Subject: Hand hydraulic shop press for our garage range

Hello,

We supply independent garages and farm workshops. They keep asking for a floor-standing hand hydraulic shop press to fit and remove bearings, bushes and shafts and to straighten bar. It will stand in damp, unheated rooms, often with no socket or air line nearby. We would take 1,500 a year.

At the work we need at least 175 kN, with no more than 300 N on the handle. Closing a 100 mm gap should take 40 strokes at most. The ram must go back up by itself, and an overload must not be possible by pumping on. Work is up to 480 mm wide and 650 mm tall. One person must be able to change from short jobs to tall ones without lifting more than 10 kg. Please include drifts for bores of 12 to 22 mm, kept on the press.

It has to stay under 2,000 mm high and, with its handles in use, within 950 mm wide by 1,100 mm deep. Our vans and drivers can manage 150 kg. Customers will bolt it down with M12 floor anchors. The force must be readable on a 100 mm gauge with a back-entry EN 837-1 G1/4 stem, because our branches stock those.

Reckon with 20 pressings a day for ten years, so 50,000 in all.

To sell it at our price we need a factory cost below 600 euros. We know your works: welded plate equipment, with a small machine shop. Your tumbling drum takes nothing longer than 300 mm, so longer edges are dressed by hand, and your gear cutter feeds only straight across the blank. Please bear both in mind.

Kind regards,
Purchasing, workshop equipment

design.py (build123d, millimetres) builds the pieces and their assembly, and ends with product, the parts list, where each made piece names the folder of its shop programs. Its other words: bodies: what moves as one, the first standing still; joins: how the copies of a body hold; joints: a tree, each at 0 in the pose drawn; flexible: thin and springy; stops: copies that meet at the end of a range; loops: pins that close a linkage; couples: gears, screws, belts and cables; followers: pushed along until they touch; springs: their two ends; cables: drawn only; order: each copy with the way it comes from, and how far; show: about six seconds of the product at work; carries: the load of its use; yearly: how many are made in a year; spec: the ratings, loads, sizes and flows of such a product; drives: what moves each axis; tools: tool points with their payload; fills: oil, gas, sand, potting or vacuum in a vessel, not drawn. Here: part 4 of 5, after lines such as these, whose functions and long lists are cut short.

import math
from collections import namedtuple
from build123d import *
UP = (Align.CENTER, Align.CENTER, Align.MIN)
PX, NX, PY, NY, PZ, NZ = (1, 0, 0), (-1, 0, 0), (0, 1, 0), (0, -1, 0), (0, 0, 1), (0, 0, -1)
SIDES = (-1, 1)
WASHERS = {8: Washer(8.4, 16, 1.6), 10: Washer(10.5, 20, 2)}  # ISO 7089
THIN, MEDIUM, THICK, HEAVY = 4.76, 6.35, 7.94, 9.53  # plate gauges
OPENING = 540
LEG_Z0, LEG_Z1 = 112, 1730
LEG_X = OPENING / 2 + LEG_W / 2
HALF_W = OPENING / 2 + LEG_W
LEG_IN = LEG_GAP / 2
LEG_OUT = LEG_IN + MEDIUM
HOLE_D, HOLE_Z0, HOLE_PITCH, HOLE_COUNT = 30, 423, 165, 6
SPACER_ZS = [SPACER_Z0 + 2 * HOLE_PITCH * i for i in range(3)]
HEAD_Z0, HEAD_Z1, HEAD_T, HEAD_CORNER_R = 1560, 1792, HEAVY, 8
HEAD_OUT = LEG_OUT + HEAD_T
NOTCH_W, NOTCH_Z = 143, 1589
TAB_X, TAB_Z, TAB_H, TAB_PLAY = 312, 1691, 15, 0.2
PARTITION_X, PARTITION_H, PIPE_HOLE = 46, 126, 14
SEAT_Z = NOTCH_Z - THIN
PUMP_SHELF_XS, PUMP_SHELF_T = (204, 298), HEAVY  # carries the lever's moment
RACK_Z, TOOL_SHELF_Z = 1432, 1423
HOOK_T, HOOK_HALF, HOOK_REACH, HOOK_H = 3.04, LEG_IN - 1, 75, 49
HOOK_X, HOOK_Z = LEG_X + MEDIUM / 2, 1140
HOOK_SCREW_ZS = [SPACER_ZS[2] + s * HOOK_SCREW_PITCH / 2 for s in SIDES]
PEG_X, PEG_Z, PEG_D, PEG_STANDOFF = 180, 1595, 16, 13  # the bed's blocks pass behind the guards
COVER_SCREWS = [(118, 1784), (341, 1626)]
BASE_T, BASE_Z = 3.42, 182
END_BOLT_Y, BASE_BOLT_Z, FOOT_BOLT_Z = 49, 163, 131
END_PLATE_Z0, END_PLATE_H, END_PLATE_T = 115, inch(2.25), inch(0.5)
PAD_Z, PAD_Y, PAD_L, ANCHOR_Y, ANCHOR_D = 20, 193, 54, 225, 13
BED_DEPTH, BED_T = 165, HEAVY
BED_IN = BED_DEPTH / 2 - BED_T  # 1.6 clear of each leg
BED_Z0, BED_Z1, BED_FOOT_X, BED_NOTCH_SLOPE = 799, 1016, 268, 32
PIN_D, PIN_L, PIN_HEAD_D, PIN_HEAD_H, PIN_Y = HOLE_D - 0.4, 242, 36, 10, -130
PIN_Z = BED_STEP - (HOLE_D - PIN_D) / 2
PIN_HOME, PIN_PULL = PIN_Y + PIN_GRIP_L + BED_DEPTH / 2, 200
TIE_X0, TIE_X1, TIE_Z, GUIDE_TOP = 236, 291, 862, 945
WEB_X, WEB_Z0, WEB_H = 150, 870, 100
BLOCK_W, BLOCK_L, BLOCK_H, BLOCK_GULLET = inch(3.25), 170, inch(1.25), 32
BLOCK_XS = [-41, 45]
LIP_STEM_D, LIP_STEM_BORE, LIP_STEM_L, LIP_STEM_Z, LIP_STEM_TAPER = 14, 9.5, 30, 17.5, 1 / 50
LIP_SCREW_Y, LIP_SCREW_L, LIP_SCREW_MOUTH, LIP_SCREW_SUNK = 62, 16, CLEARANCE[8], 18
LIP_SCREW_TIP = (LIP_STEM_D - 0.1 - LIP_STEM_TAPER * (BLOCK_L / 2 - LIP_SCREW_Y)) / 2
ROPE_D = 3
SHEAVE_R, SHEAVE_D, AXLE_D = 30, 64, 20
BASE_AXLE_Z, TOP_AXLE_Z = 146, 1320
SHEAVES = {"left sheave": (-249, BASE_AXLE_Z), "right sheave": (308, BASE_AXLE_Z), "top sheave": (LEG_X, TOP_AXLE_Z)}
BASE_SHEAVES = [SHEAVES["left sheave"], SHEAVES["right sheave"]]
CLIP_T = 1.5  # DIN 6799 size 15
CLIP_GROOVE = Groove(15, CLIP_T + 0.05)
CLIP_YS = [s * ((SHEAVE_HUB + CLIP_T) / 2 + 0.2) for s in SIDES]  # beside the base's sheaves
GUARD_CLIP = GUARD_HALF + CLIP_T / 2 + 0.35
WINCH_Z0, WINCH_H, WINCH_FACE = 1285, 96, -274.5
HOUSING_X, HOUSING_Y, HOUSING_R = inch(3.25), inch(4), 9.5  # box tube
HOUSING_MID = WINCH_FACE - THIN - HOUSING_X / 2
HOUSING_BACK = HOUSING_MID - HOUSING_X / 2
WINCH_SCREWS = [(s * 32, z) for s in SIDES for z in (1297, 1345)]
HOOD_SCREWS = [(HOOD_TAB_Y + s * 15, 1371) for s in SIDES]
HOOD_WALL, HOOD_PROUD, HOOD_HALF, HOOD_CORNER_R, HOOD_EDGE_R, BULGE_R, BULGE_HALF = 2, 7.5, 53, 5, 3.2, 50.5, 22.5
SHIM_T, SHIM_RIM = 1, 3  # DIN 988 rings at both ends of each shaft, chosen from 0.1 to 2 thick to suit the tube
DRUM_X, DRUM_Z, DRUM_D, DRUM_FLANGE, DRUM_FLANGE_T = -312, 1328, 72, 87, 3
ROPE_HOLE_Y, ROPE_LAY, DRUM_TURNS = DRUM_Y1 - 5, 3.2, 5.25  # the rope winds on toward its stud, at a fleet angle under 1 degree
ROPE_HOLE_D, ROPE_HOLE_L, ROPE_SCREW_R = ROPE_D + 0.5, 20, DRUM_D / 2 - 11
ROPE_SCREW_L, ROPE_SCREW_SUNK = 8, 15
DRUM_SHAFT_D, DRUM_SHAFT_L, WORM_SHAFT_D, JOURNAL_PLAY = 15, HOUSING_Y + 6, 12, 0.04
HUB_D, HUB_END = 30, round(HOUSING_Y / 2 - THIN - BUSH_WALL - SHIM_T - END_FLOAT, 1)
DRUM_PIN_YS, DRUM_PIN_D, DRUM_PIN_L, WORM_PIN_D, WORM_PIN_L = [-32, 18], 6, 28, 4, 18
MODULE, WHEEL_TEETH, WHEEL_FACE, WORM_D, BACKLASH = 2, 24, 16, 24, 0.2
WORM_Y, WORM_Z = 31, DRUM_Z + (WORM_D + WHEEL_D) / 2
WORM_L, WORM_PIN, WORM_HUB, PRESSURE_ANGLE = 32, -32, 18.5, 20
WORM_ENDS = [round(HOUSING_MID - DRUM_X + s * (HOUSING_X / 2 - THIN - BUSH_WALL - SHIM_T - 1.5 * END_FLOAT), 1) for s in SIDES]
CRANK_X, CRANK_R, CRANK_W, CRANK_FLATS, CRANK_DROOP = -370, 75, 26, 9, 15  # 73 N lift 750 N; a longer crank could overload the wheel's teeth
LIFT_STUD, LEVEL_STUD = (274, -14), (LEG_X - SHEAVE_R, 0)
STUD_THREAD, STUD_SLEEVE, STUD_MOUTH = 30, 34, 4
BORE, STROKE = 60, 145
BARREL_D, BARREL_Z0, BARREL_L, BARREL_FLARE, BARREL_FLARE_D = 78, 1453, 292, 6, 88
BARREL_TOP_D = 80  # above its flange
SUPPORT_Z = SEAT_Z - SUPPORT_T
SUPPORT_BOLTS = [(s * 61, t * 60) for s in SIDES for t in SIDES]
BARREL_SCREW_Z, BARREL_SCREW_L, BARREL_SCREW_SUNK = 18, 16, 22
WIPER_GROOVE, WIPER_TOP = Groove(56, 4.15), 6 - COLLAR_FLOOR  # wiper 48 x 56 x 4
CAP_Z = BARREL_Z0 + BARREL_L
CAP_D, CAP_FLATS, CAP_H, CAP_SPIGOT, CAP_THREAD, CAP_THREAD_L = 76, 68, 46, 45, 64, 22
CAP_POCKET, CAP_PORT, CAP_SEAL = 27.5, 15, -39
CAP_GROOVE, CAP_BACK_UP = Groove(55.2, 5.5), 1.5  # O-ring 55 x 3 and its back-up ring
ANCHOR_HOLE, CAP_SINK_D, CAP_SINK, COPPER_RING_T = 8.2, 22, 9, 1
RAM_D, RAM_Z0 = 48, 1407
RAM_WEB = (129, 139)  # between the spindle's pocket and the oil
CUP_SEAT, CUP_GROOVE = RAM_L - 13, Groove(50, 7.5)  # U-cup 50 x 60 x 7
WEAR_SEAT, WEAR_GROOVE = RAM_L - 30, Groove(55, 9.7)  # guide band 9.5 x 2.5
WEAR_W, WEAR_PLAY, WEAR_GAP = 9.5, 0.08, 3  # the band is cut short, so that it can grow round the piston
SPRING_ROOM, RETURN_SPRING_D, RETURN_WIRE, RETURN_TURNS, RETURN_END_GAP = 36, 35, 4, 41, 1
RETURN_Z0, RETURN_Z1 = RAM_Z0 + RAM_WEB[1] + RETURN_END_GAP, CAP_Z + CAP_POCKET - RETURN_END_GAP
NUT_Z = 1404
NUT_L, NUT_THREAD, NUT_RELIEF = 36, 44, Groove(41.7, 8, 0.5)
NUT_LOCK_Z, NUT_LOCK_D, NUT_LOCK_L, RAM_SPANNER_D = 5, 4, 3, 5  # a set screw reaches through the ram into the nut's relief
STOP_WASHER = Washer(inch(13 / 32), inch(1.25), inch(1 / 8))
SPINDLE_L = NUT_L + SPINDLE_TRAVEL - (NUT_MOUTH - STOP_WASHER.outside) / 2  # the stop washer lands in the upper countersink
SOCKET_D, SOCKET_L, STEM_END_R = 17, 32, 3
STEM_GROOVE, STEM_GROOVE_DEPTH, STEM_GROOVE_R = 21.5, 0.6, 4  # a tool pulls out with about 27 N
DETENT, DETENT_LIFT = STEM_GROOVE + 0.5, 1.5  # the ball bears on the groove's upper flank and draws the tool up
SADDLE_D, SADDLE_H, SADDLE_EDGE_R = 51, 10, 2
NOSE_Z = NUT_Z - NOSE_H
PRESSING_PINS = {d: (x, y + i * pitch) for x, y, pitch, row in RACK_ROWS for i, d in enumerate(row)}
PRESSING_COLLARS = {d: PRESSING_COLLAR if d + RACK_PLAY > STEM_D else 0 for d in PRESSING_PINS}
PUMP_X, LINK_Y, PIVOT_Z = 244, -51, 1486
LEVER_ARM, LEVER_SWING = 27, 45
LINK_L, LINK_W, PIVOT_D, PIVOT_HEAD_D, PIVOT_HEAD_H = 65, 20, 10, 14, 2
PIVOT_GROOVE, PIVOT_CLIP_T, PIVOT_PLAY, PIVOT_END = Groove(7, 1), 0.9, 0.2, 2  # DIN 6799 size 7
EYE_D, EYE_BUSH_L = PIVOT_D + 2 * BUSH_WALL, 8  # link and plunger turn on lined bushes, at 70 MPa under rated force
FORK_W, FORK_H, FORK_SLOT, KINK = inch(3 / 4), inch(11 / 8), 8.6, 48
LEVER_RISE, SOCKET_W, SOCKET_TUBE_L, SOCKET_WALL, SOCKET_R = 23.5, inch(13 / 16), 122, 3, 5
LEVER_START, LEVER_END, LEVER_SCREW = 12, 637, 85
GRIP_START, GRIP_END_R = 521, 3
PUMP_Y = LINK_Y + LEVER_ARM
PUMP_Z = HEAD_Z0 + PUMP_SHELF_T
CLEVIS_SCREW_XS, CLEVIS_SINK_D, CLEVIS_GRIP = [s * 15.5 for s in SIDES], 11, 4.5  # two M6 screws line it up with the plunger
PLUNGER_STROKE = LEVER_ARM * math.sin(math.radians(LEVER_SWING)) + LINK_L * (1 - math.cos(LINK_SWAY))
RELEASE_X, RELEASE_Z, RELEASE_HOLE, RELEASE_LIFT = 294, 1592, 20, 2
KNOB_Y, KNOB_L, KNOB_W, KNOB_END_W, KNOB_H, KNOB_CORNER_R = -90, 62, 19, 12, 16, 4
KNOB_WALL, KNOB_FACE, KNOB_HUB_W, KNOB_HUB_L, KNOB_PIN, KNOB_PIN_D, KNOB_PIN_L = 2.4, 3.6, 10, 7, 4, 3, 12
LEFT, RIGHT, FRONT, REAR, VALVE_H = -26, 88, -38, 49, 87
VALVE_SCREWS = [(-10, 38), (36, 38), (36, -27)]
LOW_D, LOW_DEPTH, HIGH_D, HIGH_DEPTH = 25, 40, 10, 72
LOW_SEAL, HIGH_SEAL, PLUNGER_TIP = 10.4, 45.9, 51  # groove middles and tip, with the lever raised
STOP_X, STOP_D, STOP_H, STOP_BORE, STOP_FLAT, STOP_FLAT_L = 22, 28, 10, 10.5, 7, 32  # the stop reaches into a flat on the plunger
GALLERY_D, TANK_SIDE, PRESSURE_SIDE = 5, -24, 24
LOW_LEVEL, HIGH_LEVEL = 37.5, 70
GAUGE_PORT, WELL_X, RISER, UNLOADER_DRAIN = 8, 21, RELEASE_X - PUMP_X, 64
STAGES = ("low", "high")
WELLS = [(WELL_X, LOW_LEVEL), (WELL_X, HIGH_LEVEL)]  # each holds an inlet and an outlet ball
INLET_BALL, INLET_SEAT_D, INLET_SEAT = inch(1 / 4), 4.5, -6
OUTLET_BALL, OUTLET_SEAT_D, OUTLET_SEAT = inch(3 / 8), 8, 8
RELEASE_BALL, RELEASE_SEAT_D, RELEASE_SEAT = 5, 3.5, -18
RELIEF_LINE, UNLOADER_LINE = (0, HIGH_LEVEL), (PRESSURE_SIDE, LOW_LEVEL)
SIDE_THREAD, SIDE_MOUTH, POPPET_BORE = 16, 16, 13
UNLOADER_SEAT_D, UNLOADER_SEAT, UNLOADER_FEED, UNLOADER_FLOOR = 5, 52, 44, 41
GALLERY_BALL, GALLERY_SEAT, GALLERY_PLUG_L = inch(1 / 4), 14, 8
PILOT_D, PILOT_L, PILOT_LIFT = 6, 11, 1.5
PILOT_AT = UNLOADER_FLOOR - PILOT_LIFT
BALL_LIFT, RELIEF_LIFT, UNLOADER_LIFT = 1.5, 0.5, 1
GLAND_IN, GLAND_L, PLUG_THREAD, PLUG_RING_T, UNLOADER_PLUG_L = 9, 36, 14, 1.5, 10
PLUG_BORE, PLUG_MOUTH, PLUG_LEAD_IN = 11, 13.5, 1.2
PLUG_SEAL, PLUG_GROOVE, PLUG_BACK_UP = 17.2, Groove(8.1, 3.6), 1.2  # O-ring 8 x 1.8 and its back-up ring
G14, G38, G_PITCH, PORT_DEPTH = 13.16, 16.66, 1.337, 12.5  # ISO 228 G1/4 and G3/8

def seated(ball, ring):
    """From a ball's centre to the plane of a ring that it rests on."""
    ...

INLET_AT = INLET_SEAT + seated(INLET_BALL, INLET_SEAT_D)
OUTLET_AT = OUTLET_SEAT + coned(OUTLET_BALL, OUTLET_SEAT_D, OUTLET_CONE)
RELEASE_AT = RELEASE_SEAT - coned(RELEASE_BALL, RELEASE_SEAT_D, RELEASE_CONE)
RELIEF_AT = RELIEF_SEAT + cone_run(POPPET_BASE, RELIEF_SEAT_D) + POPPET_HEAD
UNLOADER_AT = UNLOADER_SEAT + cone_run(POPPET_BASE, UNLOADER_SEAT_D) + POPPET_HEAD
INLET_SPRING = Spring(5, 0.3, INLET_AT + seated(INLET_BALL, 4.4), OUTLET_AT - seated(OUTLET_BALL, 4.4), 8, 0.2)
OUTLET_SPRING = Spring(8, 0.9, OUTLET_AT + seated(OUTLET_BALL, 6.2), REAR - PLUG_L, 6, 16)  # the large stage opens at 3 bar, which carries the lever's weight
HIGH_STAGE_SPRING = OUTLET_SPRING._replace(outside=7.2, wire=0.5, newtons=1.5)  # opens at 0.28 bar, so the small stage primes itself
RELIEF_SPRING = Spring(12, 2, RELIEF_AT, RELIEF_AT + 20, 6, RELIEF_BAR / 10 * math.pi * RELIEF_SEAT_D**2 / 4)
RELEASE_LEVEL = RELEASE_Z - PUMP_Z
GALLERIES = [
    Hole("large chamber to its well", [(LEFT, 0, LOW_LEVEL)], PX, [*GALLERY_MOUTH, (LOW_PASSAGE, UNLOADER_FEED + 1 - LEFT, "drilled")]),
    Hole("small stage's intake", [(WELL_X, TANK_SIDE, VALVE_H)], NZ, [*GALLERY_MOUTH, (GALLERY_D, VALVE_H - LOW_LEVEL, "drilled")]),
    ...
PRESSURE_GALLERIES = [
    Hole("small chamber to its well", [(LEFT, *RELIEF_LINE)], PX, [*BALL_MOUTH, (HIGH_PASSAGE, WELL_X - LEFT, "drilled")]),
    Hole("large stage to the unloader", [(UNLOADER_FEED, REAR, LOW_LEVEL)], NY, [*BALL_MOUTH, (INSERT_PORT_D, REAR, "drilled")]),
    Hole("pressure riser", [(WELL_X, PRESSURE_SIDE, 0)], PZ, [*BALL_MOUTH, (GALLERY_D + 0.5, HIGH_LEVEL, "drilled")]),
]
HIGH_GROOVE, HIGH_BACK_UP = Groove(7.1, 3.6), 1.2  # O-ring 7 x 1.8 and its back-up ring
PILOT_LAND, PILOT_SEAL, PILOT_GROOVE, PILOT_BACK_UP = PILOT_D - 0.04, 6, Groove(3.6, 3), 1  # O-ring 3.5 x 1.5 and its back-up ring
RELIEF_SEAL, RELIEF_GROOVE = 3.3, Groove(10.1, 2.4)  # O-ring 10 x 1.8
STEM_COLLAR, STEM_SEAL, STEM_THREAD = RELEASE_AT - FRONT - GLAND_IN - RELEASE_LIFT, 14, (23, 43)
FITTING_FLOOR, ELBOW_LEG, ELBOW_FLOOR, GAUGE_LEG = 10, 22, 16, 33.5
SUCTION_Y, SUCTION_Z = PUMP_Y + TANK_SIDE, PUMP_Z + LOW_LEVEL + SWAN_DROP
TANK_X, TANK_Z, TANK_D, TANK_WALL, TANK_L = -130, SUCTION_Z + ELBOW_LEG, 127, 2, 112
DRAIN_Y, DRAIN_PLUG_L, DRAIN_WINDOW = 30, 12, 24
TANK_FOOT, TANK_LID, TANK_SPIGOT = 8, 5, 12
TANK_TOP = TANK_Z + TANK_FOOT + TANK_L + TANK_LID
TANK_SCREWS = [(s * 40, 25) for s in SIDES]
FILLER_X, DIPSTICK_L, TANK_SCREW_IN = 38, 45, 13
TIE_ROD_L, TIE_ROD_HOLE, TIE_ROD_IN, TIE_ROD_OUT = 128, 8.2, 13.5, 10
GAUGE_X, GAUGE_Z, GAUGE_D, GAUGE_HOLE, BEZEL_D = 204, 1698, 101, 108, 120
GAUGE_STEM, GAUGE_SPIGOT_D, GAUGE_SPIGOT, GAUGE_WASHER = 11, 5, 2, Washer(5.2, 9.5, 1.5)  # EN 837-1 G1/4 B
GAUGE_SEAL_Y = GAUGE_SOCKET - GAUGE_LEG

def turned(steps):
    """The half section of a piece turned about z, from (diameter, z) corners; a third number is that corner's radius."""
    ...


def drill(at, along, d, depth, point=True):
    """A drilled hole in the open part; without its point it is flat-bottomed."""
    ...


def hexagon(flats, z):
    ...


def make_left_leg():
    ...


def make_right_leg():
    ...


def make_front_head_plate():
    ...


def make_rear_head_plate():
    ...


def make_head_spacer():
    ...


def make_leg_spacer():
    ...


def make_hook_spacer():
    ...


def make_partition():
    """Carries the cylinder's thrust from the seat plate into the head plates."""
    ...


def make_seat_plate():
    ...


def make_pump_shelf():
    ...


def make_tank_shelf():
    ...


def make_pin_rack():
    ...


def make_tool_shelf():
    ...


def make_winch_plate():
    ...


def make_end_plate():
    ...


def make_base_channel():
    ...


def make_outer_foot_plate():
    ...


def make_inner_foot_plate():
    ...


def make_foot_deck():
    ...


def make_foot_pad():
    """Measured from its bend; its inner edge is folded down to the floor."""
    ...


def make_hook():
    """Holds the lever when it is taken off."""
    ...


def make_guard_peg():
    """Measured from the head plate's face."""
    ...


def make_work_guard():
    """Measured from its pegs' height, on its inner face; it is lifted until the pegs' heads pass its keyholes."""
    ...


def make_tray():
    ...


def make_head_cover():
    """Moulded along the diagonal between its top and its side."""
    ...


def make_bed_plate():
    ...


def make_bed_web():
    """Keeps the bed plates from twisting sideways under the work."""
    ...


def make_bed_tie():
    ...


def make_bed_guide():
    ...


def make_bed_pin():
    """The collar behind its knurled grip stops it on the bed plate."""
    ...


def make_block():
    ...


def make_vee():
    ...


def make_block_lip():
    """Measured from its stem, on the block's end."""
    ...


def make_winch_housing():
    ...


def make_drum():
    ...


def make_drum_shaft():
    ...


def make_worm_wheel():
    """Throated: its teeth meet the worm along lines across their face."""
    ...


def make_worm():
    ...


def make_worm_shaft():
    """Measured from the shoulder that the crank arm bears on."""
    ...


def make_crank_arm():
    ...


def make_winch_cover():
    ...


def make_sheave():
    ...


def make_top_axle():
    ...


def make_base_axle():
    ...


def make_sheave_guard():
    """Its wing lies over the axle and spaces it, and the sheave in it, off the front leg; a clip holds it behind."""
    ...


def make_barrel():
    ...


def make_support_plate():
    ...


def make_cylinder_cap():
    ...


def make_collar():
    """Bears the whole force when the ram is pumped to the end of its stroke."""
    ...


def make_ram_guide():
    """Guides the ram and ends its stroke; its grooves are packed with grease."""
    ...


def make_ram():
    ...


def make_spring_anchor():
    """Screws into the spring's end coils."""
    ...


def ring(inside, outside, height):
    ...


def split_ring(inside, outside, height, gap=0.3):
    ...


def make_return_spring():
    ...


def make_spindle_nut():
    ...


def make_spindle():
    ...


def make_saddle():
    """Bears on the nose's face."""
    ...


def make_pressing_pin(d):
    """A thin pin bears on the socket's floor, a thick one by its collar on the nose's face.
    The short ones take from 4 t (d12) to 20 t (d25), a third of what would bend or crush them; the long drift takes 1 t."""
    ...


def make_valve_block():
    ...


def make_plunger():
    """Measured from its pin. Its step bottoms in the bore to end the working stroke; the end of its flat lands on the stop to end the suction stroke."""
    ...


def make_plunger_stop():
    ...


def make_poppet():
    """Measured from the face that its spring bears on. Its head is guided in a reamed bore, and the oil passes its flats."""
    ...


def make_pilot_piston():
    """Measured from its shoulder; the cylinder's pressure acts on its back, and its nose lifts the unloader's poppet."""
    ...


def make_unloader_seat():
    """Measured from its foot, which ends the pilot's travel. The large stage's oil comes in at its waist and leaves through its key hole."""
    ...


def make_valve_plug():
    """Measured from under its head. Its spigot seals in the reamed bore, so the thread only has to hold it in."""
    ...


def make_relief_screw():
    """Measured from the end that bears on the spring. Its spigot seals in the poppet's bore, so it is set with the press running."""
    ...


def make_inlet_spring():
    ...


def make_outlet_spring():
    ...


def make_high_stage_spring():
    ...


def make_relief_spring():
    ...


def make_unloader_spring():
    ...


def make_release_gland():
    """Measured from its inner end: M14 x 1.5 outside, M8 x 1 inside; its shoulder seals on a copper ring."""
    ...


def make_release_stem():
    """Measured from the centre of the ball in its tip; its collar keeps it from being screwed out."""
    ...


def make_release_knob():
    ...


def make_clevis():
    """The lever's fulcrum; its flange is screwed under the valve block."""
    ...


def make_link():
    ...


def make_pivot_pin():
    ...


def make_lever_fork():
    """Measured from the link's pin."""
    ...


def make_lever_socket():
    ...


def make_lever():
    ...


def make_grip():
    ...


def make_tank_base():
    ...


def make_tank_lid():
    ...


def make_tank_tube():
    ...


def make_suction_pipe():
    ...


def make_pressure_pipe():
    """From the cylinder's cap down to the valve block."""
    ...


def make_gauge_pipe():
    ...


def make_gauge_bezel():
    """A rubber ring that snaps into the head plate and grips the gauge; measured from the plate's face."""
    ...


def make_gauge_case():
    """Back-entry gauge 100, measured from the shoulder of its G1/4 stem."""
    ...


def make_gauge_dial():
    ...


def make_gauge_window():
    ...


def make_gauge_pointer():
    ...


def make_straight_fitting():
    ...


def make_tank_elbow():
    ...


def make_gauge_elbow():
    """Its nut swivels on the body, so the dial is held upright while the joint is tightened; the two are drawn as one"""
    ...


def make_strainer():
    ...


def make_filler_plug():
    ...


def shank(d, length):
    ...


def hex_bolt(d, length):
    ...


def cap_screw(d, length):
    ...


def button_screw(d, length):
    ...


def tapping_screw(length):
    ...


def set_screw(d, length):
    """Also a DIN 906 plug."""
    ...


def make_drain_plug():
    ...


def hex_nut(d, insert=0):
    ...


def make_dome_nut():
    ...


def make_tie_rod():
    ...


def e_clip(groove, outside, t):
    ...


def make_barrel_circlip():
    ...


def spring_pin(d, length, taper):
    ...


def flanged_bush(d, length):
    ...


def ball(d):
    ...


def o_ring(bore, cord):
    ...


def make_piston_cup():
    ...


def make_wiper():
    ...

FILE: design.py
def make_detent_body():
    with BuildPart() as body:  # ball plunger M8 x 16
        revolve(turned([(0, -16), (6.7, -16), (8, -15.4), (8, -0.6), (6.7, 0), (4.44, 0), (4.44, -0.27), (4.6, -0.27), (4.6, -9.9), (0, -9.9)]), Axis.Z)
        with Locations((0, 0, -16)):
            Box(16, 1.2, 3, mode=Mode.SUBTRACT)
    return body.part


def make_detent_ball():
    with BuildPart() as part:
        with Locations((0, 0, DETENT_LIFT - 2.25)):
            Sphere(2.25)
    return part.part


def make_rope_stud():
    """Swaged on the rope: M6 toward -z, sleeve toward +z."""
    with BuildPart() as stud:
        revolve(shank(6, STUD_THREAD), Axis.Z)
        Cylinder(3.75, STUD_SLEEVE, align=UP)
        drill((0, 0, STUD_SLEEVE), NZ, ROPE_D, STUD_MOUTH, point=False)
    return stud.part


def make_handle_stud():
    with BuildPart() as stud:
        revolve(turned([(0, -8), (6.8, -8), (8, -7.4), (8, 0), (13, 0), (13, 3), (10, 3), (10, 62), (14, 62), (14, 66), (0, 66)]), Axis.Z)
        extrude(hexagon(5, 66), amount=-4, mode=Mode.SUBTRACT)
    return stud.part


def make_handle_grip():
    with BuildPart() as grip:
        revolve(turned([(10.1, 3.1), (18, 3.1), (23, 40), (23, 65), (20, 68), (15, 68), (15, 61.9), (10.1, 61.9)]), Axis.Z)
    return grip.part


# ================================================================ places
def aim(at, z_way, x_way=None):
    """Puts a piece's origin at a point, with its z along z_way."""
    return Location(Plane(at, x_way or (PZ if z_way in (PX, NX) else PX), z_way))


def on_side(side, x, y, z):
    """On the right as built; on the left turned half round."""
    return Location((side * x, y, z), (0, 0, 90 - 90 * side))


def in_pump(x, y, z):
    return (PUMP_X + x, PUMP_Y + y, PUMP_Z + z)


def in_rack(d):
    return Location((*PRESSING_PINS[d], RACK_Z + THIN + PRESSING_COLLARS[d]))


def on_lever(run):
    """A place on the lever's centre line, so far from the kink."""
    return aim((PUMP_X, LINK_Y - KINK + run * LEVER_WAY[1], PIVOT_Z + run * LEVER_WAY[2]), LEVER_WAY)


LEVER_WAY = (0, -math.cos(math.radians(LEVER_RISE)), math.sin(math.radians(LEVER_RISE)))
AT_BLOCKS = [on_side(s, s * x, 0, BED_Z1) for s, x in zip(SIDES, BLOCK_XS)]
AT_GAUGE = aim((GAUGE_X, GAUGE_SEAL_Y - GAUGE_WASHER.t - GAUGE_STEM, GAUGE_Z), NY)
AT_RELEASE = aim((RELEASE_X, PUMP_Y + RELEASE_AT, RELEASE_Z), NY)
AT_WORM_SHAFT = aim((CRANK_X, WORM_Y, WORM_Z), PX, NZ)
AT_CRANK = AT_WORM_SHAFT * Rot(0, 0, -CRANK_DROOP)
AT_HANDLE = AT_CRANK * aim((0, CRANK_R, -THICK), NZ)
PIVOTS = [(PUMP_X, LINK_Y, PIVOT_Z + LINK_L), (PUMP_X, LINK_Y, PIVOT_Z), (PUMP_X, PUMP_Y, PIVOT_Z)]
AXLE_CLIPS = [*((x, y, z) for x, z in BASE_SHEAVES for y in CLIP_YS), (LEG_X, GUARD_CLIP, TOP_AXLE_Z)]
STUDS = [(-LIFT_STUD[0], LIFT_STUD[1], 1), (-LEVEL_STUD[0], 0, -1), (LEVEL_STUD[0], 0, 1)]  # x, y and the way the rope leaves
STUD_MID = TIE_Z + MEDIUM / 2

GALLERY_PLUGS = [(hole.mouths[0], tuple(-c for c in hole.way)) for hole in GALLERIES]
GALLERY_BALLS = [(Vector(hole.mouths[0]) + Vector(hole.way) * (GALLERY_SEAT - seated(GALLERY_BALL, hole.steps[-1][0])), tuple(-c for c in hole.way)) for hole in PRESSURE_GALLERIES]
AT_VALVE_PLUGS = [aim(in_pump(x, REAR, z), PY) for x, z in WELLS]
AT_PILOT = aim(in_pump(PILOT_AT, *UNLOADER_LINE), NX)
AT_RELIEF_SCREW = aim(in_pump(RELIEF_SPRING.end, *RELIEF_LINE), PX)
VALVES = {  # the copy that the oil lifts, its place, way and lift
    **{f"{stage} inlet": (f"Inlet ball-{i}", in_pump(x, INLET_AT, z), PY, BALL_LIFT) for i, stage, (x, z) in zip((1, 2), STAGES, WELLS)},
    **{f"{stage} outlet": (f"Outlet ball-{i}", in_pump(x, OUTLET_AT, z), PY, BALL_LIFT) for i, stage, (x, z) in zip((1, 2), STAGES, WELLS)},
    "relief": ("Poppet-1", in_pump(RELIEF_AT, *RELIEF_LINE), PX, RELIEF_LIFT),
    "unloader": ("Poppet-2", in_pump(UNLOADER_AT, *UNLOADER_LINE), PX, UNLOADER_LIFT),
}
DETENT_Y = SOCKET_D / 2

CYLINDER_MOUTH, TANK_MOUTH = (CAP_FLATS / 2 - PORT_DEPTH - 1, 0, CAP_Z + CAP_PORT), (TANK_X, SUCTION_Y, TANK_Z + TANK_FOOT)

FAST_FEED, SLOW_FEED = (PLUNGER_STROKE * (d / BORE) ** 2 for d in (LOW_D, HIGH_D))  # of the ram, a stroke
HALF_STEP = HOLE_PITCH / 2 - HOLE_D + PIN_D  # lifted so far, the bed rests on the same pins by its notches
DAYLIGHT = NOSE_Z - SADDLE_H - BED_Z1 - BLOCK_H
APPROACH_STROKES = range(10, 41, 10)
SHOW_TRAVEL = APPROACH_STROKES[-1] * FAST_FEED + APPROACH_STROKES.step * SLOW_FEED
ROPE_R = (DRUM_D + ROPE_D) / 2
BED_PER_DEGREE = math.radians(ROPE_R)
CRANK_PER_MM = WHEEL_TEETH / BED_PER_DEGREE
BED_LANDS = BASE_Z - 2 * BASE_T + seated(4 * BASE_T, 2 * (BED_IN - LEG_OUT + BASE_T))  # on the base's bends
BED_RANGE = [BED_LANDS - BED_Z0, WINCH_Z0 - GUIDE_TOP]
BLOCK_GAP, BLOCK_END = BLOCK_XS[1] - BLOCK_XS[0] - BLOCK_W, (OPENING - BLOCK_W) / 2
BED_FREE = {"left pin": PIN_PULL, "right pin": PIN_PULL, "left block": -100, "right block": 100}
ROPE_ENDS = [(x, y, STUD_MID + way * (STUD_THREAD / 2 + STUD_SLEEVE - STUD_MOUTH)) for x, y, way in STUDS]


def round_sheave(name, start, end):
    """The rope's way round a sheave, between two angles from +x toward +z."""
    x, z = SHEAVES[name]
    return [["frame", (x + SHEAVE_R * math.cos(a), 0, z + SHEAVE_R * math.sin(a)), (-math.sin(a), 0, math.cos(a))] for a in map(math.radians, range(start, end + 1, 45))]


def round_drum():
    """The rope's turns, from its clamped end to where it leaves the drum."""
    wound = round(360 * DRUM_TURNS)
    return [["drum" if a else "frame", (DRUM_X + ROPE_R * math.cos(a), ROPE_HOLE_Y - ROPE_LAY * (DRUM_TURNS - a / math.tau), DRUM_Z + ROPE_R * math.sin(a)),
             (math.sin(a), 0, -math.cos(a))] for a in map(math.radians, range(wound, -1, -90))]


# ================================================================ words for the product
BLACK, BLUE, PLASTIC, RUBBER, ZINC, BLACKENED = "#232326 paint", "#0a0aa8 paint", "#1c1c1e plastic", "black rubber", "zinc steel", "blackened steel"
S235, S355, C45, ALLOY, FREE_CUTTING = "mild steel S235", "structural steel S355", "steel C45", "alloy steel 42CrMo4", "free-cutting steel 11SMnPb30"
ALUMINIUM, BRONZE = "aluminium 6061-T6", "bronze CuAl10"
GAUGE = "pressure gauge 100 mm, back entry G1/4, 0 to 25 t (867 bar)"
HANDLE = "revolving handle 23 x 68, M8"
BALL_PLUNGER = "ball plunger M8 x 16, slot, steel, 15 to 30 N"


def made(material, finish, *names, **more):
    return {name: {"folder": name.lower().replace(" ", "_"), "material": material, "finish": finish, **more} for name in names}


def bought(what, material, finish, grams, *threads):
    return {"bought": what, "material": material, "finish": finish, "grams": grams, **({"threads": list(threads)} if threads else {})}


def male(d, pitch, start, end):
    return {"male": True, "d": d, "pitch": pitch, "from": [0, 0, start], "to": [0, 0, end]}


def female(d, pitch, start, end):
    """Its ends are heights on the piece's own axis, or points."""
    ends = [list(p) if isinstance(p, tuple) else [0, 0, p] for p in (start, end)]
    return {"male": False, "d": d, "pitch": pitch, "from": ends[0], "to": ends[1]}


def each(name, last=2, first=1):
    return [f"{name}-{i}" for i in range(first, last + 1)]


def joined(kind, these, those):
    return [[a, b, kind] for a in these for b in those]


def put(what, way=None, travel=0, **more):
    return {"put": [what] if isinstance(what, str) else what, **({"from": way, "travel": travel} if way else {}), **more}


def joint(name, kind, on, at, axis, span=None, **more):
    return {"name": name, "type": kind, "on": on, "moves": name, "at": at, "axis": axis, **({"range": span} if span else {}), **more}


def valve_spring(copy, well, spring, front, rear):
    x, z = well
    return {"copy": copy, "from": [front, in_pump(x, spring.start, z)], "to": [rear, in_pump(x, spring.end, z)]}


def poppet_spring(copy, line, spring, poppet):
    return {"copy": copy, "from": [poppet, in_pump(spring.start, *line)], "to": ["frame", in_pump(spring.end, *line)]}


def block_threads(hole):
    """Each thread of a hole in the valve block begins at the floor of the step before it."""
    starts = [0, *(depth for d, depth, how in hole.steps)]
    return [female(d, pitch, *(tuple(Vector(mouth) + Vector(hole.way) * run) for run in (start, depth)))
            for mouth in hole.mouths for start, (d, depth, pitch) in zip(starts, hole.steps) if not isinstance(pitch, str)]


def check_balls(inlet, outlet, stages=STAGES):
    return {f"{stage} {side}": lift for stage in stages for side, lift in (("inlet", inlet), ("outlet", outlet))}


def stop(name, at, *between):
    return {"joint": name, "at": at, "between": list(between)}


if __name__ == "__main__":
    left_leg, right_leg, leg_spacer, head_spacer = make_left_leg(), make_right_leg(), make_leg_spacer(), make_head_spacer()
    partition, end_plate, head_cover = make_partition(), make_end_plate(), make_head_cover()
    outer_foot, inner_foot, foot_deck, foot_pad = make_outer_foot_plate(), make_inner_foot_plate(), make_foot_deck(), make_foot_pad()
    bed_plate, bed_tie, bed_guide, bed_pin = make_bed_plate(), make_bed_tie(), make_bed_guide(), make_bed_pin()
    block, vee, block_lip = make_block(), make_vee(), make_block_lip()
    sheave, base_axle, rope_stud, axle_clip = make_sheave(), make_base_axle(), make_rope_stud(), e_clip(CLIP_GROOVE.root, 29, CLIP_T)
    anchor, poppet, pivot_pin, fitting, valve_plug = make_spring_anchor(), make_poppet(), make_pivot_pin(), make_straight_fitting(), make_valve_plug()
    inlet_spring = make_inlet_spring()
    m8x16, m10x20, copper_ring, plug_ring = hex_bolt(8, 16), hex_bolt(10, 20), ring(8, 12, COPPER_RING_T), ring(PLUG_THREAD, 18, PLUG_RING_T)

    assembly = Compound(children=[
        *[Location((-LEG_X, s * (LEG_IN + MEDIUM / 2), LEG_Z0)) * left_leg for s in SIDES],  # Left leg
        *[Location((LEG_X, s * (LEG_IN + MEDIUM / 2), LEG_Z0)) * right_leg for s in SIDES],  # Right leg
        *[Location((s * LEG_X, 0, z)) * leg_spacer for s, zs in ((-1, SPACER_ZS), (1, SPACER_ZS[:2])) for z in zs],  # Leg spacer
        Location((LEG_X, 0, SPACER_ZS[2])) * make_hook_spacer(),  # Hook spacer-1
        *[Location((s * TAB_X, 0, TAB_Z)) * head_spacer for s in SIDES],  # Head spacer
        Location((0, -LEG_OUT - HEAD_T / 2, HEAD_Z0)) * make_front_head_plate(),  # Front head plate-1
        Location((0, LEG_OUT + HEAD_T / 2, HEAD_Z0)) * make_rear_head_plate(),  # Rear head plate-1
        *[Location((s * PARTITION_X, 0, NOTCH_Z)) * partition for s in SIDES],  # Partition
        Location((0, 0, SEAT_Z)) * make_seat_plate(),  # Seat plate-1
        Location((PUMP_X, 0, HEAD_Z0)) * make_pump_shelf(),  # Pump shelf-1
        Location((TANK_X, 0, TANK_Z)) * make_tank_shelf(),  # Tank shelf-1
        Location((LEG_X, 0, RACK_Z)) * make_pin_rack(),  # Pin rack-1
        Location((-LEG_X, 0, TOOL_SHELF_Z)) * make_tool_shelf(),  # Tool shelf-1
        Location((WINCH_FACE, 0, WINCH_Z0)) * make_winch_plate(),  # Winch plate-1
        Location((0, 0, BASE_Z)) * make_base_channel(),  # Base channel-1
        *[on_side(s, HALF_W, 0, END_PLATE_Z0) * end_plate for s in SIDES],  # End plate
        *[aim((s * (HALF_W + BASE_T), t * END_BOLT_Y, BASE_BOLT_Z), (s, 0, 0)) * m8x16 for s in SIDES for t in SIDES],  # Base bolt
        *[Location((s * (HALF_W + BASE_T / 2), 0, 0)) * outer_foot for s in SIDES],  # Outer foot plate
        *[Location((s * (OPENING - BASE_T) / 2, 0, 0)) * inner_foot for s in SIDES],  # Inner foot plate
        *[Location((s * LEG_X, 0, LEG_Z0)) * foot_deck for s in SIDES],  # Foot deck
        *[Location((s * LEG_X, t * PAD_Y, PAD_Z), (0, 0, 90 - 90 * t)) * foot_pad for s in SIDES for t in SIDES],  # Foot pad
        *[aim((s * (HALF_W + BASE_T), t * END_BOLT_Y, FOOT_BOLT_Z), (s, 0, 0)) * ring(*WASHERS[10]) for s in SIDES for t in SIDES],  # Foot washer
        *[aim((s * (HALF_W + BASE_T + WASHERS[10].t), t * END_BOLT_Y, FOOT_BOLT_Z), (s, 0, 0)) * m10x20 for s in SIDES for t in SIDES],  # Foot bolt
        Location((0, 0, BASE_Z)) * make_tray(),  # Tray-1
        Location((HOOK_X, 0, HOOK_Z)) * make_hook(),  # Hook-1
        *[aim((HOOK_X + HOOK_T, 0, z), PX) * button_screw(6, 10) for z in HOOK_SCREW_ZS],  # Hook screw
        *[aim((s * PEG_X, t * HEAD_OUT, PEG_Z), (0, t, 0)) * make_guard_peg() for t in SIDES for s in SIDES],  # Guard peg
        *[Location((0, t * (HEAD_OUT + PEG_STANDOFF), PEG_Z), (0, 0, 90 + 90 * t)) * make_work_guard() for t in SIDES],  # Work guard
        *[on_side(s, HALF_W, 0, HEAD_Z1) * head_cover for s in SIDES],  # Head cover
        *[aim((s * COVER_SCREWS[0][0], t * HEAD_OUT, COVER_SCREWS[0][1]), (0, t, 0)) * tapping_screw(22) for t in SIDES for s in SIDES],  # Upper cover screw
        *[aim((s * COVER_SCREWS[1][0], t * HEAD_OUT, COVER_SCREWS[1][1]), (0, t, 0)) * tapping_screw(32) for t in SIDES for s in SIDES],  # Lower cover screw

        *[Location((0, s * (BED_IN + BED_T / 2), BED_Z1)) * bed_plate for s in SIDES],  # Bed plate
        *[Location((s * WEB_X, 0, WEB_Z0)) * make_bed_web() for s in SIDES],  # Bed web
        *[on_side(s, TIE_X0, 0, TIE_Z) * bed_tie for s in SIDES],  # Bed tie
        *[on_side(s, TIE_X0, 0, GUIDE_TOP - MEDIUM) * bed_guide for s in SIDES],  # Bed guide
        *[aim((s * LEG_X, PIN_Y, PIN_Z), PY) * bed_pin for s in SIDES],  # Bed pin
        *[place * block for place in AT_BLOCKS],  # Block
        *[place * Location((0, 0, BLOCK_H)) * vee for place in AT_BLOCKS],  # Vee
        *[aim((x, t * BLOCK_L / 2, BED_Z1 + LIP_STEM_Z), (0, t, 0), (-t, 0, 0)) * block_lip for x in BLOCK_XS for t in SIDES],  # Block lip
        *[aim((x + s * (LIP_SCREW_TIP + LIP_SCREW_L), t * LIP_SCREW_Y, BED_Z1 + LIP_STEM_Z), (s, 0, 0)) * set_screw(8, LIP_SCREW_L) for s, x in zip(SIDES, BLOCK_XS) for t in SIDES],  # Lip screw

        Location((HOUSING_MID, 0, WINCH_Z0)) * make_winch_housing(),  # Winch housing-1
        *[aim((WINCH_FACE, y, z), PX) * button_screw(5, 10) for y, z in WINCH_SCREWS],  # Winch screw
        *[aim((DRUM_X, s * (HOUSING_Y / 2 - THIN), DRUM_Z), (0, -s, 0)) * flanged_bush(DRUM_SHAFT_D, 9) for s in SIDES],  # Drum bush
        *[aim((HOUSING_MID + s * (HOUSING_X / 2 - THIN), WORM_Y, WORM_Z), (-s, 0, 0)) * flanged_bush(WORM_SHAFT_D, 7) for s in SIDES],  # Worm bush
        aim((DRUM_X, 0, DRUM_Z), PY, PZ) * make_drum(),  # Drum-1
        aim((DRUM_X, ROPE_HOLE_Y - ROPE_D / 2 - ROPE_SCREW_L, DRUM_Z + ROPE_SCREW_R), NY) * set_screw(6, ROPE_SCREW_L),  # Rope screw-1
        *[aim((DRUM_X, s * HUB_END, DRUM_Z), (0, s, 0)) * ring(DRUM_SHAFT_D, DRUM_SHAFT_D + 2 * SHIM_RIM, SHIM_T) for s in SIDES],  # Drum shim
        *[aim((DRUM_X + x, WORM_Y, WORM_Z), (s, 0, 0)) * ring(WORM_SHAFT_D, WORM_SHAFT_D + 2 * SHIM_RIM, SHIM_T) for s, x in zip(SIDES, WORM_ENDS)],  # Worm shim
        aim((DRUM_X, 0, DRUM_Z), PY, PZ) * make_drum_shaft(),  # Drum shaft-1
        aim((DRUM_X, WORM_Y, DRUM_Z), PY, PZ) * make_worm_wheel(),  # Worm wheel-1
        *[Location((DRUM_X, y, DRUM_Z + DRUM_PIN_L / 2)) * spring_pin(DRUM_PIN_D, DRUM_PIN_L, 1) for y in DRUM_PIN_YS],  # Drum pin
        aim((DRUM_X, WORM_Y, WORM_Z), PX, NZ) * make_worm(),  # Worm-1
        AT_WORM_SHAFT * make_worm_shaft(),  # Worm shaft-1
        Location((DRUM_X + WORM_PIN, WORM_Y, WORM_Z + WORM_PIN_L / 2)) * spring_pin(WORM_PIN_D, WORM_PIN_L, 0.75),  # Worm pin-1
        AT_CRANK * make_crank_arm(),  # Crank arm-1
        aim((CRANK_X - THICK, WORM_Y, WORM_Z), NX) * ring(*WASHERS[8]),  # Crank washer-1
        aim((CRANK_X - THICK - WASHERS[8].t, WORM_Y, WORM_Z), NX) * hex_nut(8, insert=2.4),  # Crank nut-1
        AT_HANDLE * make_handle_stud(),  # Handle stud-1
        AT_HANDLE * make_handle_grip(),  # Handle grip-1
        Location((DRUM_X, 0, DRUM_Z)) * make_winch_cover(),  # Winch cover-1
        *[aim((HOUSING_BACK - HOOD_WALL, y, z), NX) * button_screw(4, 6) for y, z in HOOD_SCREWS],  # Winch cover screw
        *[aim((x, 0, z), PY) * sheave for x, z in SHEAVES.values()],  # Sheave
        *[aim((x, 0, z), PY) * base_axle for x, z in BASE_SHEAVES],  # Base axle
        aim((LEG_X, 0, TOP_AXLE_Z), PY) * make_top_axle(),  # Top axle-1
        Location((LEG_X, 0, TOP_AXLE_Z)) * make_sheave_guard(),  # Sheave guard-1
        *[aim((x, y - CLIP_T / 2, z), PY, PX if x > 0 else NX) * axle_clip for x, y, z in AXLE_CLIPS],  # Axle clip
        *[aim((x, y, STUD_MID + way * STUD_THREAD / 2), (0, 0, way)) * rope_stud for x, y, way in STUDS],  # Rope stud
        *[aim((x, y, STUD_MID + s * way * MEDIUM / 2), (0, 0, s * way)) * hex_nut(6) for s in (1, -1) for x, y, way in STUDS],  # Rope nut

        Location((0, 0, BARREL_Z0)) * make_barrel(),  # Barrel-1
        Location((0, 0, SUPPORT_Z)) * make_support_plate(),  # Support plate-1
        Location((0, 0, SEAT_Z)) * make_barrel_circlip(),  # Barrel circlip-1
        aim((0, BARREL_TOP_D / 2 + BARREL_SCREW_L, SUPPORT_Z + BARREL_SCREW_Z), PY) * set_screw(8, BARREL_SCREW_L),  # Barrel screw-1
        *[aim((x, y, SUPPORT_Z), NZ) * hex_bolt(8, 40) for x, y in SUPPORT_BOLTS],  # Support bolt
        *[Location((x, y, NOTCH_Z)) * hex_nut(8) for x, y in SUPPORT_BOLTS],  # Support nut
        Location((0, 0, CAP_Z)) * make_cylinder_cap(),  # Cylinder cap-1
        Location((0, 0, CAP_Z + CAP_SEAL + (CAP_GROOVE.width - CAP_BACK_UP) / 2)) * o_ring(55, 3),  # Cap O-ring-1
        Location((0, 0, CAP_Z + CAP_SEAL + CAP_GROOVE.width - CAP_BACK_UP)) * split_ring(CAP_GROOVE.root, BORE, CAP_BACK_UP),  # Cap back-up ring-1
        Location((0, 0, BARREL_Z0)) * make_collar(),  # Collar-1
        Location((0, 0, BARREL_Z0 + WIPER_TOP - WIPER_GROOVE.width)) * make_wiper(),  # Wiper-1
        Location((0, 0, BARREL_Z0)) * make_ram_guide(),  # Ram guide-1
        Location((0, 0, RAM_Z0)) * make_ram(),  # Ram-1
        Location((0, 0, RAM_Z0 + CUP_SEAT)) * make_piston_cup(),  # Piston cup-1
        Location((0, 0, RAM_Z0 + WEAR_SEAT)) * split_ring(WEAR_GROOVE.root, BORE - WEAR_PLAY, WEAR_W, WEAR_GAP),  # Wear ring-1
        *[aim((0, 0, z), way) * anchor for z, way in ((RETURN_Z0 - RETURN_END_GAP, PZ), (RETURN_Z1 + RETURN_END_GAP, NZ))],  # Spring anchor
        Location((0, 0, RETURN_Z0)) * make_return_spring(),  # Return spring-1
        *[Location((x, 0, z)) * copper_ring for x, z in ((0, RAM_Z0 + RAM_WEB[0] - COPPER_RING_T), (0, CAP_Z + CAP_H - CAP_SINK), (TANK_X, TANK_TOP))],  # Copper ring
        aim((0, 0, RAM_Z0 + RAM_WEB[0] - COPPER_RING_T), NZ) * cap_screw(8, 25),  # Anchor screw-1
        Location((0, 0, CAP_Z + CAP_H - CAP_SINK + COPPER_RING_T)) * hex_bolt(8, 70),  # Tension screw-1
        Location((0, 0, NUT_Z)) * make_spindle_nut(),  # Spindle nut-1
        aim((0, NUT_RELIEF.root / 2 + NUT_LOCK_L, RAM_Z0 + NUT_LOCK_Z), PY) * set_screw(NUT_LOCK_D, NUT_LOCK_L),  # Ram set screw-1
        Location((0, 0, NUT_Z)) * make_spindle(),  # Spindle-1
        Location((0, 0, NUT_Z + SPINDLE_L)) * ring(*STOP_WASHER),  # Stop washer-1
        Location((0, 0, NUT_Z + SPINDLE_L + STOP_WASHER.t)) * m10x20,  # Stop screw-1
        aim((0, DETENT_Y, NOSE_Z + DETENT), NY) * make_detent_body(),  # Detent body-1
        aim((0, DETENT_Y + DETENT_LIFT - STEM_GROOVE_DEPTH, NOSE_Z + DETENT), NY) * make_detent_ball(),  # Detent ball-1
        Location((0, 0, NOSE_Z)) * make_saddle(),  # Saddle-1
        in_rack(10) * make_pressing_pin(10),  # Pressing pin 10-1
        in_rack(12) * make_pressing_pin(12),  # Pressing pin 12-1
        in_rack(14) * make_pressing_pin(14),  # Pressing pin 14-1
        in_rack(16) * make_pressing_pin(16),  # Pressing pin 16-1
        in_rack(18) * make_pressing_pin(18),  # Pressing pin 18-1
        in_rack(20) * make_pressing_pin(20),  # Pressing pin 20-1
        in_rack(22) * make_pressing_pin(22),  # Pressing pin 22-1
        in_rack(25) * make_pressing_pin(25),  # Pressing pin 25-1

        Location(in_pump(0, 0, 0)) * make_valve_block(),  # Valve block-1
        *[aim(in_pump(x, y, -PUMP_SHELF_T), NZ) * hex_bolt(8, 20) for x, y in VALVE_SCREWS],  # Pump bolt
        *[aim(in_pump(*at), way) * set_screw(8, GALLERY_PLUG_L) for at, way in GALLERY_PLUGS],  # Gallery plug
        *[aim(in_pump(*at), way) * ball(GALLERY_BALL) for at, way in GALLERY_BALLS],  # Gallery ball
        *[aim(in_pump(*at), way) * Location((0, 0, GALLERY_BALL / 2 + GALLERY_PLUG_L)) * set_screw(8, GALLERY_PLUG_L) for at, way in GALLERY_BALLS],  # Gallery screw
        *[aim(in_pump(x, INLET_AT, z), PY) * ball(INLET_BALL) for x, z in WELLS],  # Inlet ball
        *[aim(in_pump(x, INLET_SPRING.start, z), PY) * inlet_spring for x, z in WELLS],  # Inlet spring
        *[aim(in_pump(x, OUTLET_AT, z), PY) * ball(OUTLET_BALL) for x, z in WELLS],  # Outlet ball
        aim(in_pump(WELL_X, OUTLET_SPRING.start, LOW_LEVEL), PY) * make_outlet_spring(),  # Outlet spring-1
        aim(in_pump(WELL_X, HIGH_STAGE_SPRING.start, HIGH_LEVEL), PY) * make_high_stage_spring(),  # High stage spring-1
        *[place * valve_plug for place in AT_VALVE_PLUGS],  # Valve plug
        *[place * Location((0, 0, -PLUG_SEAL - PLUG_BACK_UP / 2)) * o_ring(8, 1.8) for place in AT_VALVE_PLUGS],  # Plug O-ring
        *[place * Location((0, 0, PLUG_GROOVE.width / 2 - PLUG_SEAL - PLUG_BACK_UP)) * split_ring(PLUG_GROOVE.root, PLUG_BORE, PLUG_BACK_UP) for place in AT_VALVE_PLUGS],  # Plug back-up ring
        AT_PILOT * make_pilot_piston(),  # Pilot piston-1
        AT_PILOT * Location((0, 0, PILOT_SEAL + PILOT_BACK_UP / 2)) * o_ring(3.5, 1.5),  # Pilot O-ring-1
        AT_PILOT * Location((0, 0, PILOT_SEAL - PILOT_GROOVE.width / 2)) * split_ring(PILOT_GROOVE.root, PILOT_D, PILOT_BACK_UP),  # Pilot back-up ring-1
        aim(in_pump(UNLOADER_FLOOR, *UNLOADER_LINE), PX) * make_unloader_seat(),  # Unloader seat-1
        *[aim(in_pump(*at), NX) * poppet for at in ((RELIEF_AT, *RELIEF_LINE), (UNLOADER_AT, *UNLOADER_LINE))],  # Poppet
        aim(in_pump(RELIEF_AT, *RELIEF_LINE), PX) * make_relief_spring(),  # Relief spring-1
        AT_RELIEF_SCREW * make_relief_screw(),  # Relief screw-1
        AT_RELIEF_SCREW * Location((0, 0, RELIEF_SEAL)) * o_ring(10, 1.8),  # Relief O-ring-1
        aim(in_pump(RIGHT, *RELIEF_LINE), PX) * hex_nut(SIDE_THREAD),  # Relief lock nut-1
        aim(in_pump(UNLOADER_AT, *UNLOADER_LINE), PX) * make_unloader_spring(),  # Unloader spring-1
        aim(in_pump(RIGHT, *UNLOADER_LINE), PX) * set_screw(SIDE_THREAD, UNLOADER_PLUG_L),  # Unloader plug-1
        aim((RELEASE_X, PUMP_Y + FRONT + GLAND_IN, RELEASE_Z), NY) * make_release_gland(),  # Release gland-1
        aim(in_pump(RISER, FRONT, RELEASE_LEVEL), NY) * plug_ring,  # Plug ring-1
        AT_RELEASE * make_release_stem(),  # Release stem-1

        AT_RELEASE * ball(RELEASE_BALL),  # Release ball-1
        AT_RELEASE * Location((0, 0, STEM_SEAL)) * o_ring(7, 1.5),  # Release O-ring-1
        aim((RELEASE_X, KNOB_Y, RELEASE_Z), NY) * make_release_knob(),  # Release knob-1
        Location((RELEASE_X, KNOB_Y - KNOB_PIN, RELEASE_Z + KNOB_PIN_L / 2)) * spring_pin(KNOB_PIN_D, KNOB_PIN_L, 0.6),  # Knob pin-1
        Location(PIVOTS[2]) * make_plunger(),  # Plunger-1
        Location(in_pump(0, 0, LOW_SEAL)) * o_ring(21, 2.5),  # Low stage O-ring-1
        Location(in_pump(0, 0, HIGH_SEAL + 0.3)) * o_ring(7, 1.8),  # High stage O-ring-1
        Location(in_pump(0, 0, HIGH_SEAL - HIGH_GROOVE.width / 2)) * split_ring(HIGH_GROOVE.root, HIGH_D, HIGH_BACK_UP),  # Plunger back-up ring-1
        aim(in_pump(STOP_X, 0, 0), NZ) * make_plunger_stop(),  # Plunger stop-1
        aim(in_pump(STOP_X, 0, -STOP_H), NZ) * cap_screw(10, 25),  # Plunger stop screw-1
        Location(in_pump(0, -LEVER_ARM, 0)) * make_clevis(),  # Clevis-1
        *[aim(in_pump(x, -LEVER_ARM, -CLEVIS_GRIP), NZ) * cap_screw(6, 16) for x in CLEVIS_SCREW_XS],  # Clevis screw
        Location(PIVOTS[1]) * make_link(),  # Link-1
        Location(PIVOTS[1]) * make_lever_fork(),  # Lever fork-1
        *[aim((x - EYE_BUSH_L / 2, y, z), PX) * ring(PIVOT_D, EYE_D, EYE_BUSH_L) for x, y, z in PIVOTS],  # Pivot bush
        *[aim((x - FORK_W / 2, y, z), PX) * pivot_pin for x, y, z in PIVOTS],  # Pivot pin
        *[aim((x + FORK_W / 2 + PIVOT_PLAY + 0.05, y, z), PX) * e_clip(PIVOT_GROOVE.root, 14, PIVOT_CLIP_T) for x, y, z in PIVOTS],  # Pivot clip
        on_lever(0) * make_lever_socket(),  # Lever socket-1
        on_lever(LEVER_START) * make_lever(),  # Lever-1
        on_lever(LEVER_SCREW) * aim((0, -FORK_H / 2, 0), NY) * tapping_screw(13),  # Lever screw-1
        on_lever(GRIP_START) * make_grip(),  # Grip-1

        Location((TANK_X, 0, TANK_Z)) * make_tank_base(),  # Tank base-1
        Location((TANK_X, 0, TANK_Z + TANK_FOOT)) * make_tank_tube(),  # Tank tube-1
        aim((TANK_X, 0, TANK_TOP), NZ) * make_tank_lid(),  # Tank lid-1
        *[Location((TANK_X, 0, TANK_Z + TANK_FOOT + z)) * o_ring(118, 3) for z in (TANK_SPIGOT / 2, TANK_L - TANK_SPIGOT / 2)],  # Tank O-ring
        Location((TANK_X, 0, TANK_TOP + TIE_ROD_OUT)) * make_tie_rod(),  # Tie rod-1
        Location((TANK_X, 0, TANK_TOP + COPPER_RING_T)) * make_dome_nut(),  # Tank nut-1
        Location((TANK_X + FILLER_X, 0, TANK_TOP)) * make_filler_plug(),  # Filler plug-1
        Location((TANK_X, SUCTION_Y, TANK_Z + TANK_FOOT + TANK_SPIGOT)) * make_strainer(),  # Strainer-1
        aim((TANK_X, DRAIN_Y, TANK_Z), NZ) * plug_ring,  # Plug ring-2
        aim((TANK_X, DRAIN_Y, TANK_Z - PLUG_RING_T), NZ) * make_drain_plug(),  # Drain plug-1
        *[aim((TANK_X + x, y, TANK_Z - THIN), NZ) * hex_bolt(6, 16) for x, y in TANK_SCREWS],  # Tank bolt
        aim((TANK_X, SUCTION_Y, TANK_Z), NZ) * make_tank_elbow(),  # Tank elbow-1
        Location((TANK_X + ELBOW_FLOOR, SUCTION_Y, SUCTION_Z)) * make_suction_pipe(),  # Suction pipe-1
        aim(in_pump(LEFT, TANK_SIDE, LOW_LEVEL), NX) * fitting,  # Straight fitting-1
        aim(in_pump(LEFT, PRESSURE_SIDE, RELEASE_LEVEL), NX) * fitting,  # Straight fitting-2
        Location(in_pump(GAUGE_PORT, PRESSURE_SIDE, VALVE_H)) * fitting,  # Straight fitting-3
        aim((CAP_FLATS / 2, 0, CAP_Z + CAP_PORT), PX) * fitting,  # Straight fitting-4
        Location((CAP_FLATS / 2 + FITTING_FLOOR, 0, CAP_Z + CAP_PORT)) * make_pressure_pipe(),  # Pressure pipe-1
        Location(in_pump(GAUGE_PORT, PRESSURE_SIDE, VALVE_H + FITTING_FLOOR)) * make_gauge_pipe(),  # Gauge pipe-1
        aim((GAUGE_X, -GAUGE_LEG, GAUGE_Z), PY, PZ) * make_gauge_elbow(),  # Gauge elbow-1
        aim((GAUGE_X, GAUGE_SEAL_Y, GAUGE_Z), NY) * ring(*GAUGE_WASHER),  # Gauge washer-1
        AT_GAUGE * make_gauge_case(),  # Gauge case-1
        AT_GAUGE * make_gauge_dial(),  # Gauge dial-1
        AT_GAUGE * make_gauge_pointer(),  # Gauge pointer-1
        AT_GAUGE * make_gauge_window(),  # Gauge window-1
        aim((GAUGE_X, -HEAD_OUT, GAUGE_Z), NY) * make_gauge_bezel(),  # Gauge bezel-1
    ])

product = {
    "name": "Hand hydraulic shop press, 20 t",
    "yearly": 1500,
    # 42CrMo4 is bought quenched and tempered to 28-32 HRC; the pipes and the tank's tube are cold-drawn and seamless.
    # The stop and clevis screws, all set screws and the ball plunger go in with thread locker, the taper plugs and the unloader's seat with thread sealant.
    # The spindle nut is tightened until its end bottoms in the ram.
    # Ram guide, spindle, worm and wheel are greased as they go in.
    "pieces": {
        **made(S355, BLACK, "Left leg", "Right leg", "Front head plate", "Rear head plate", "Head spacer", "Partition", "Seat plate", "Support plate", "Pump shelf", "Block", "Vee"),
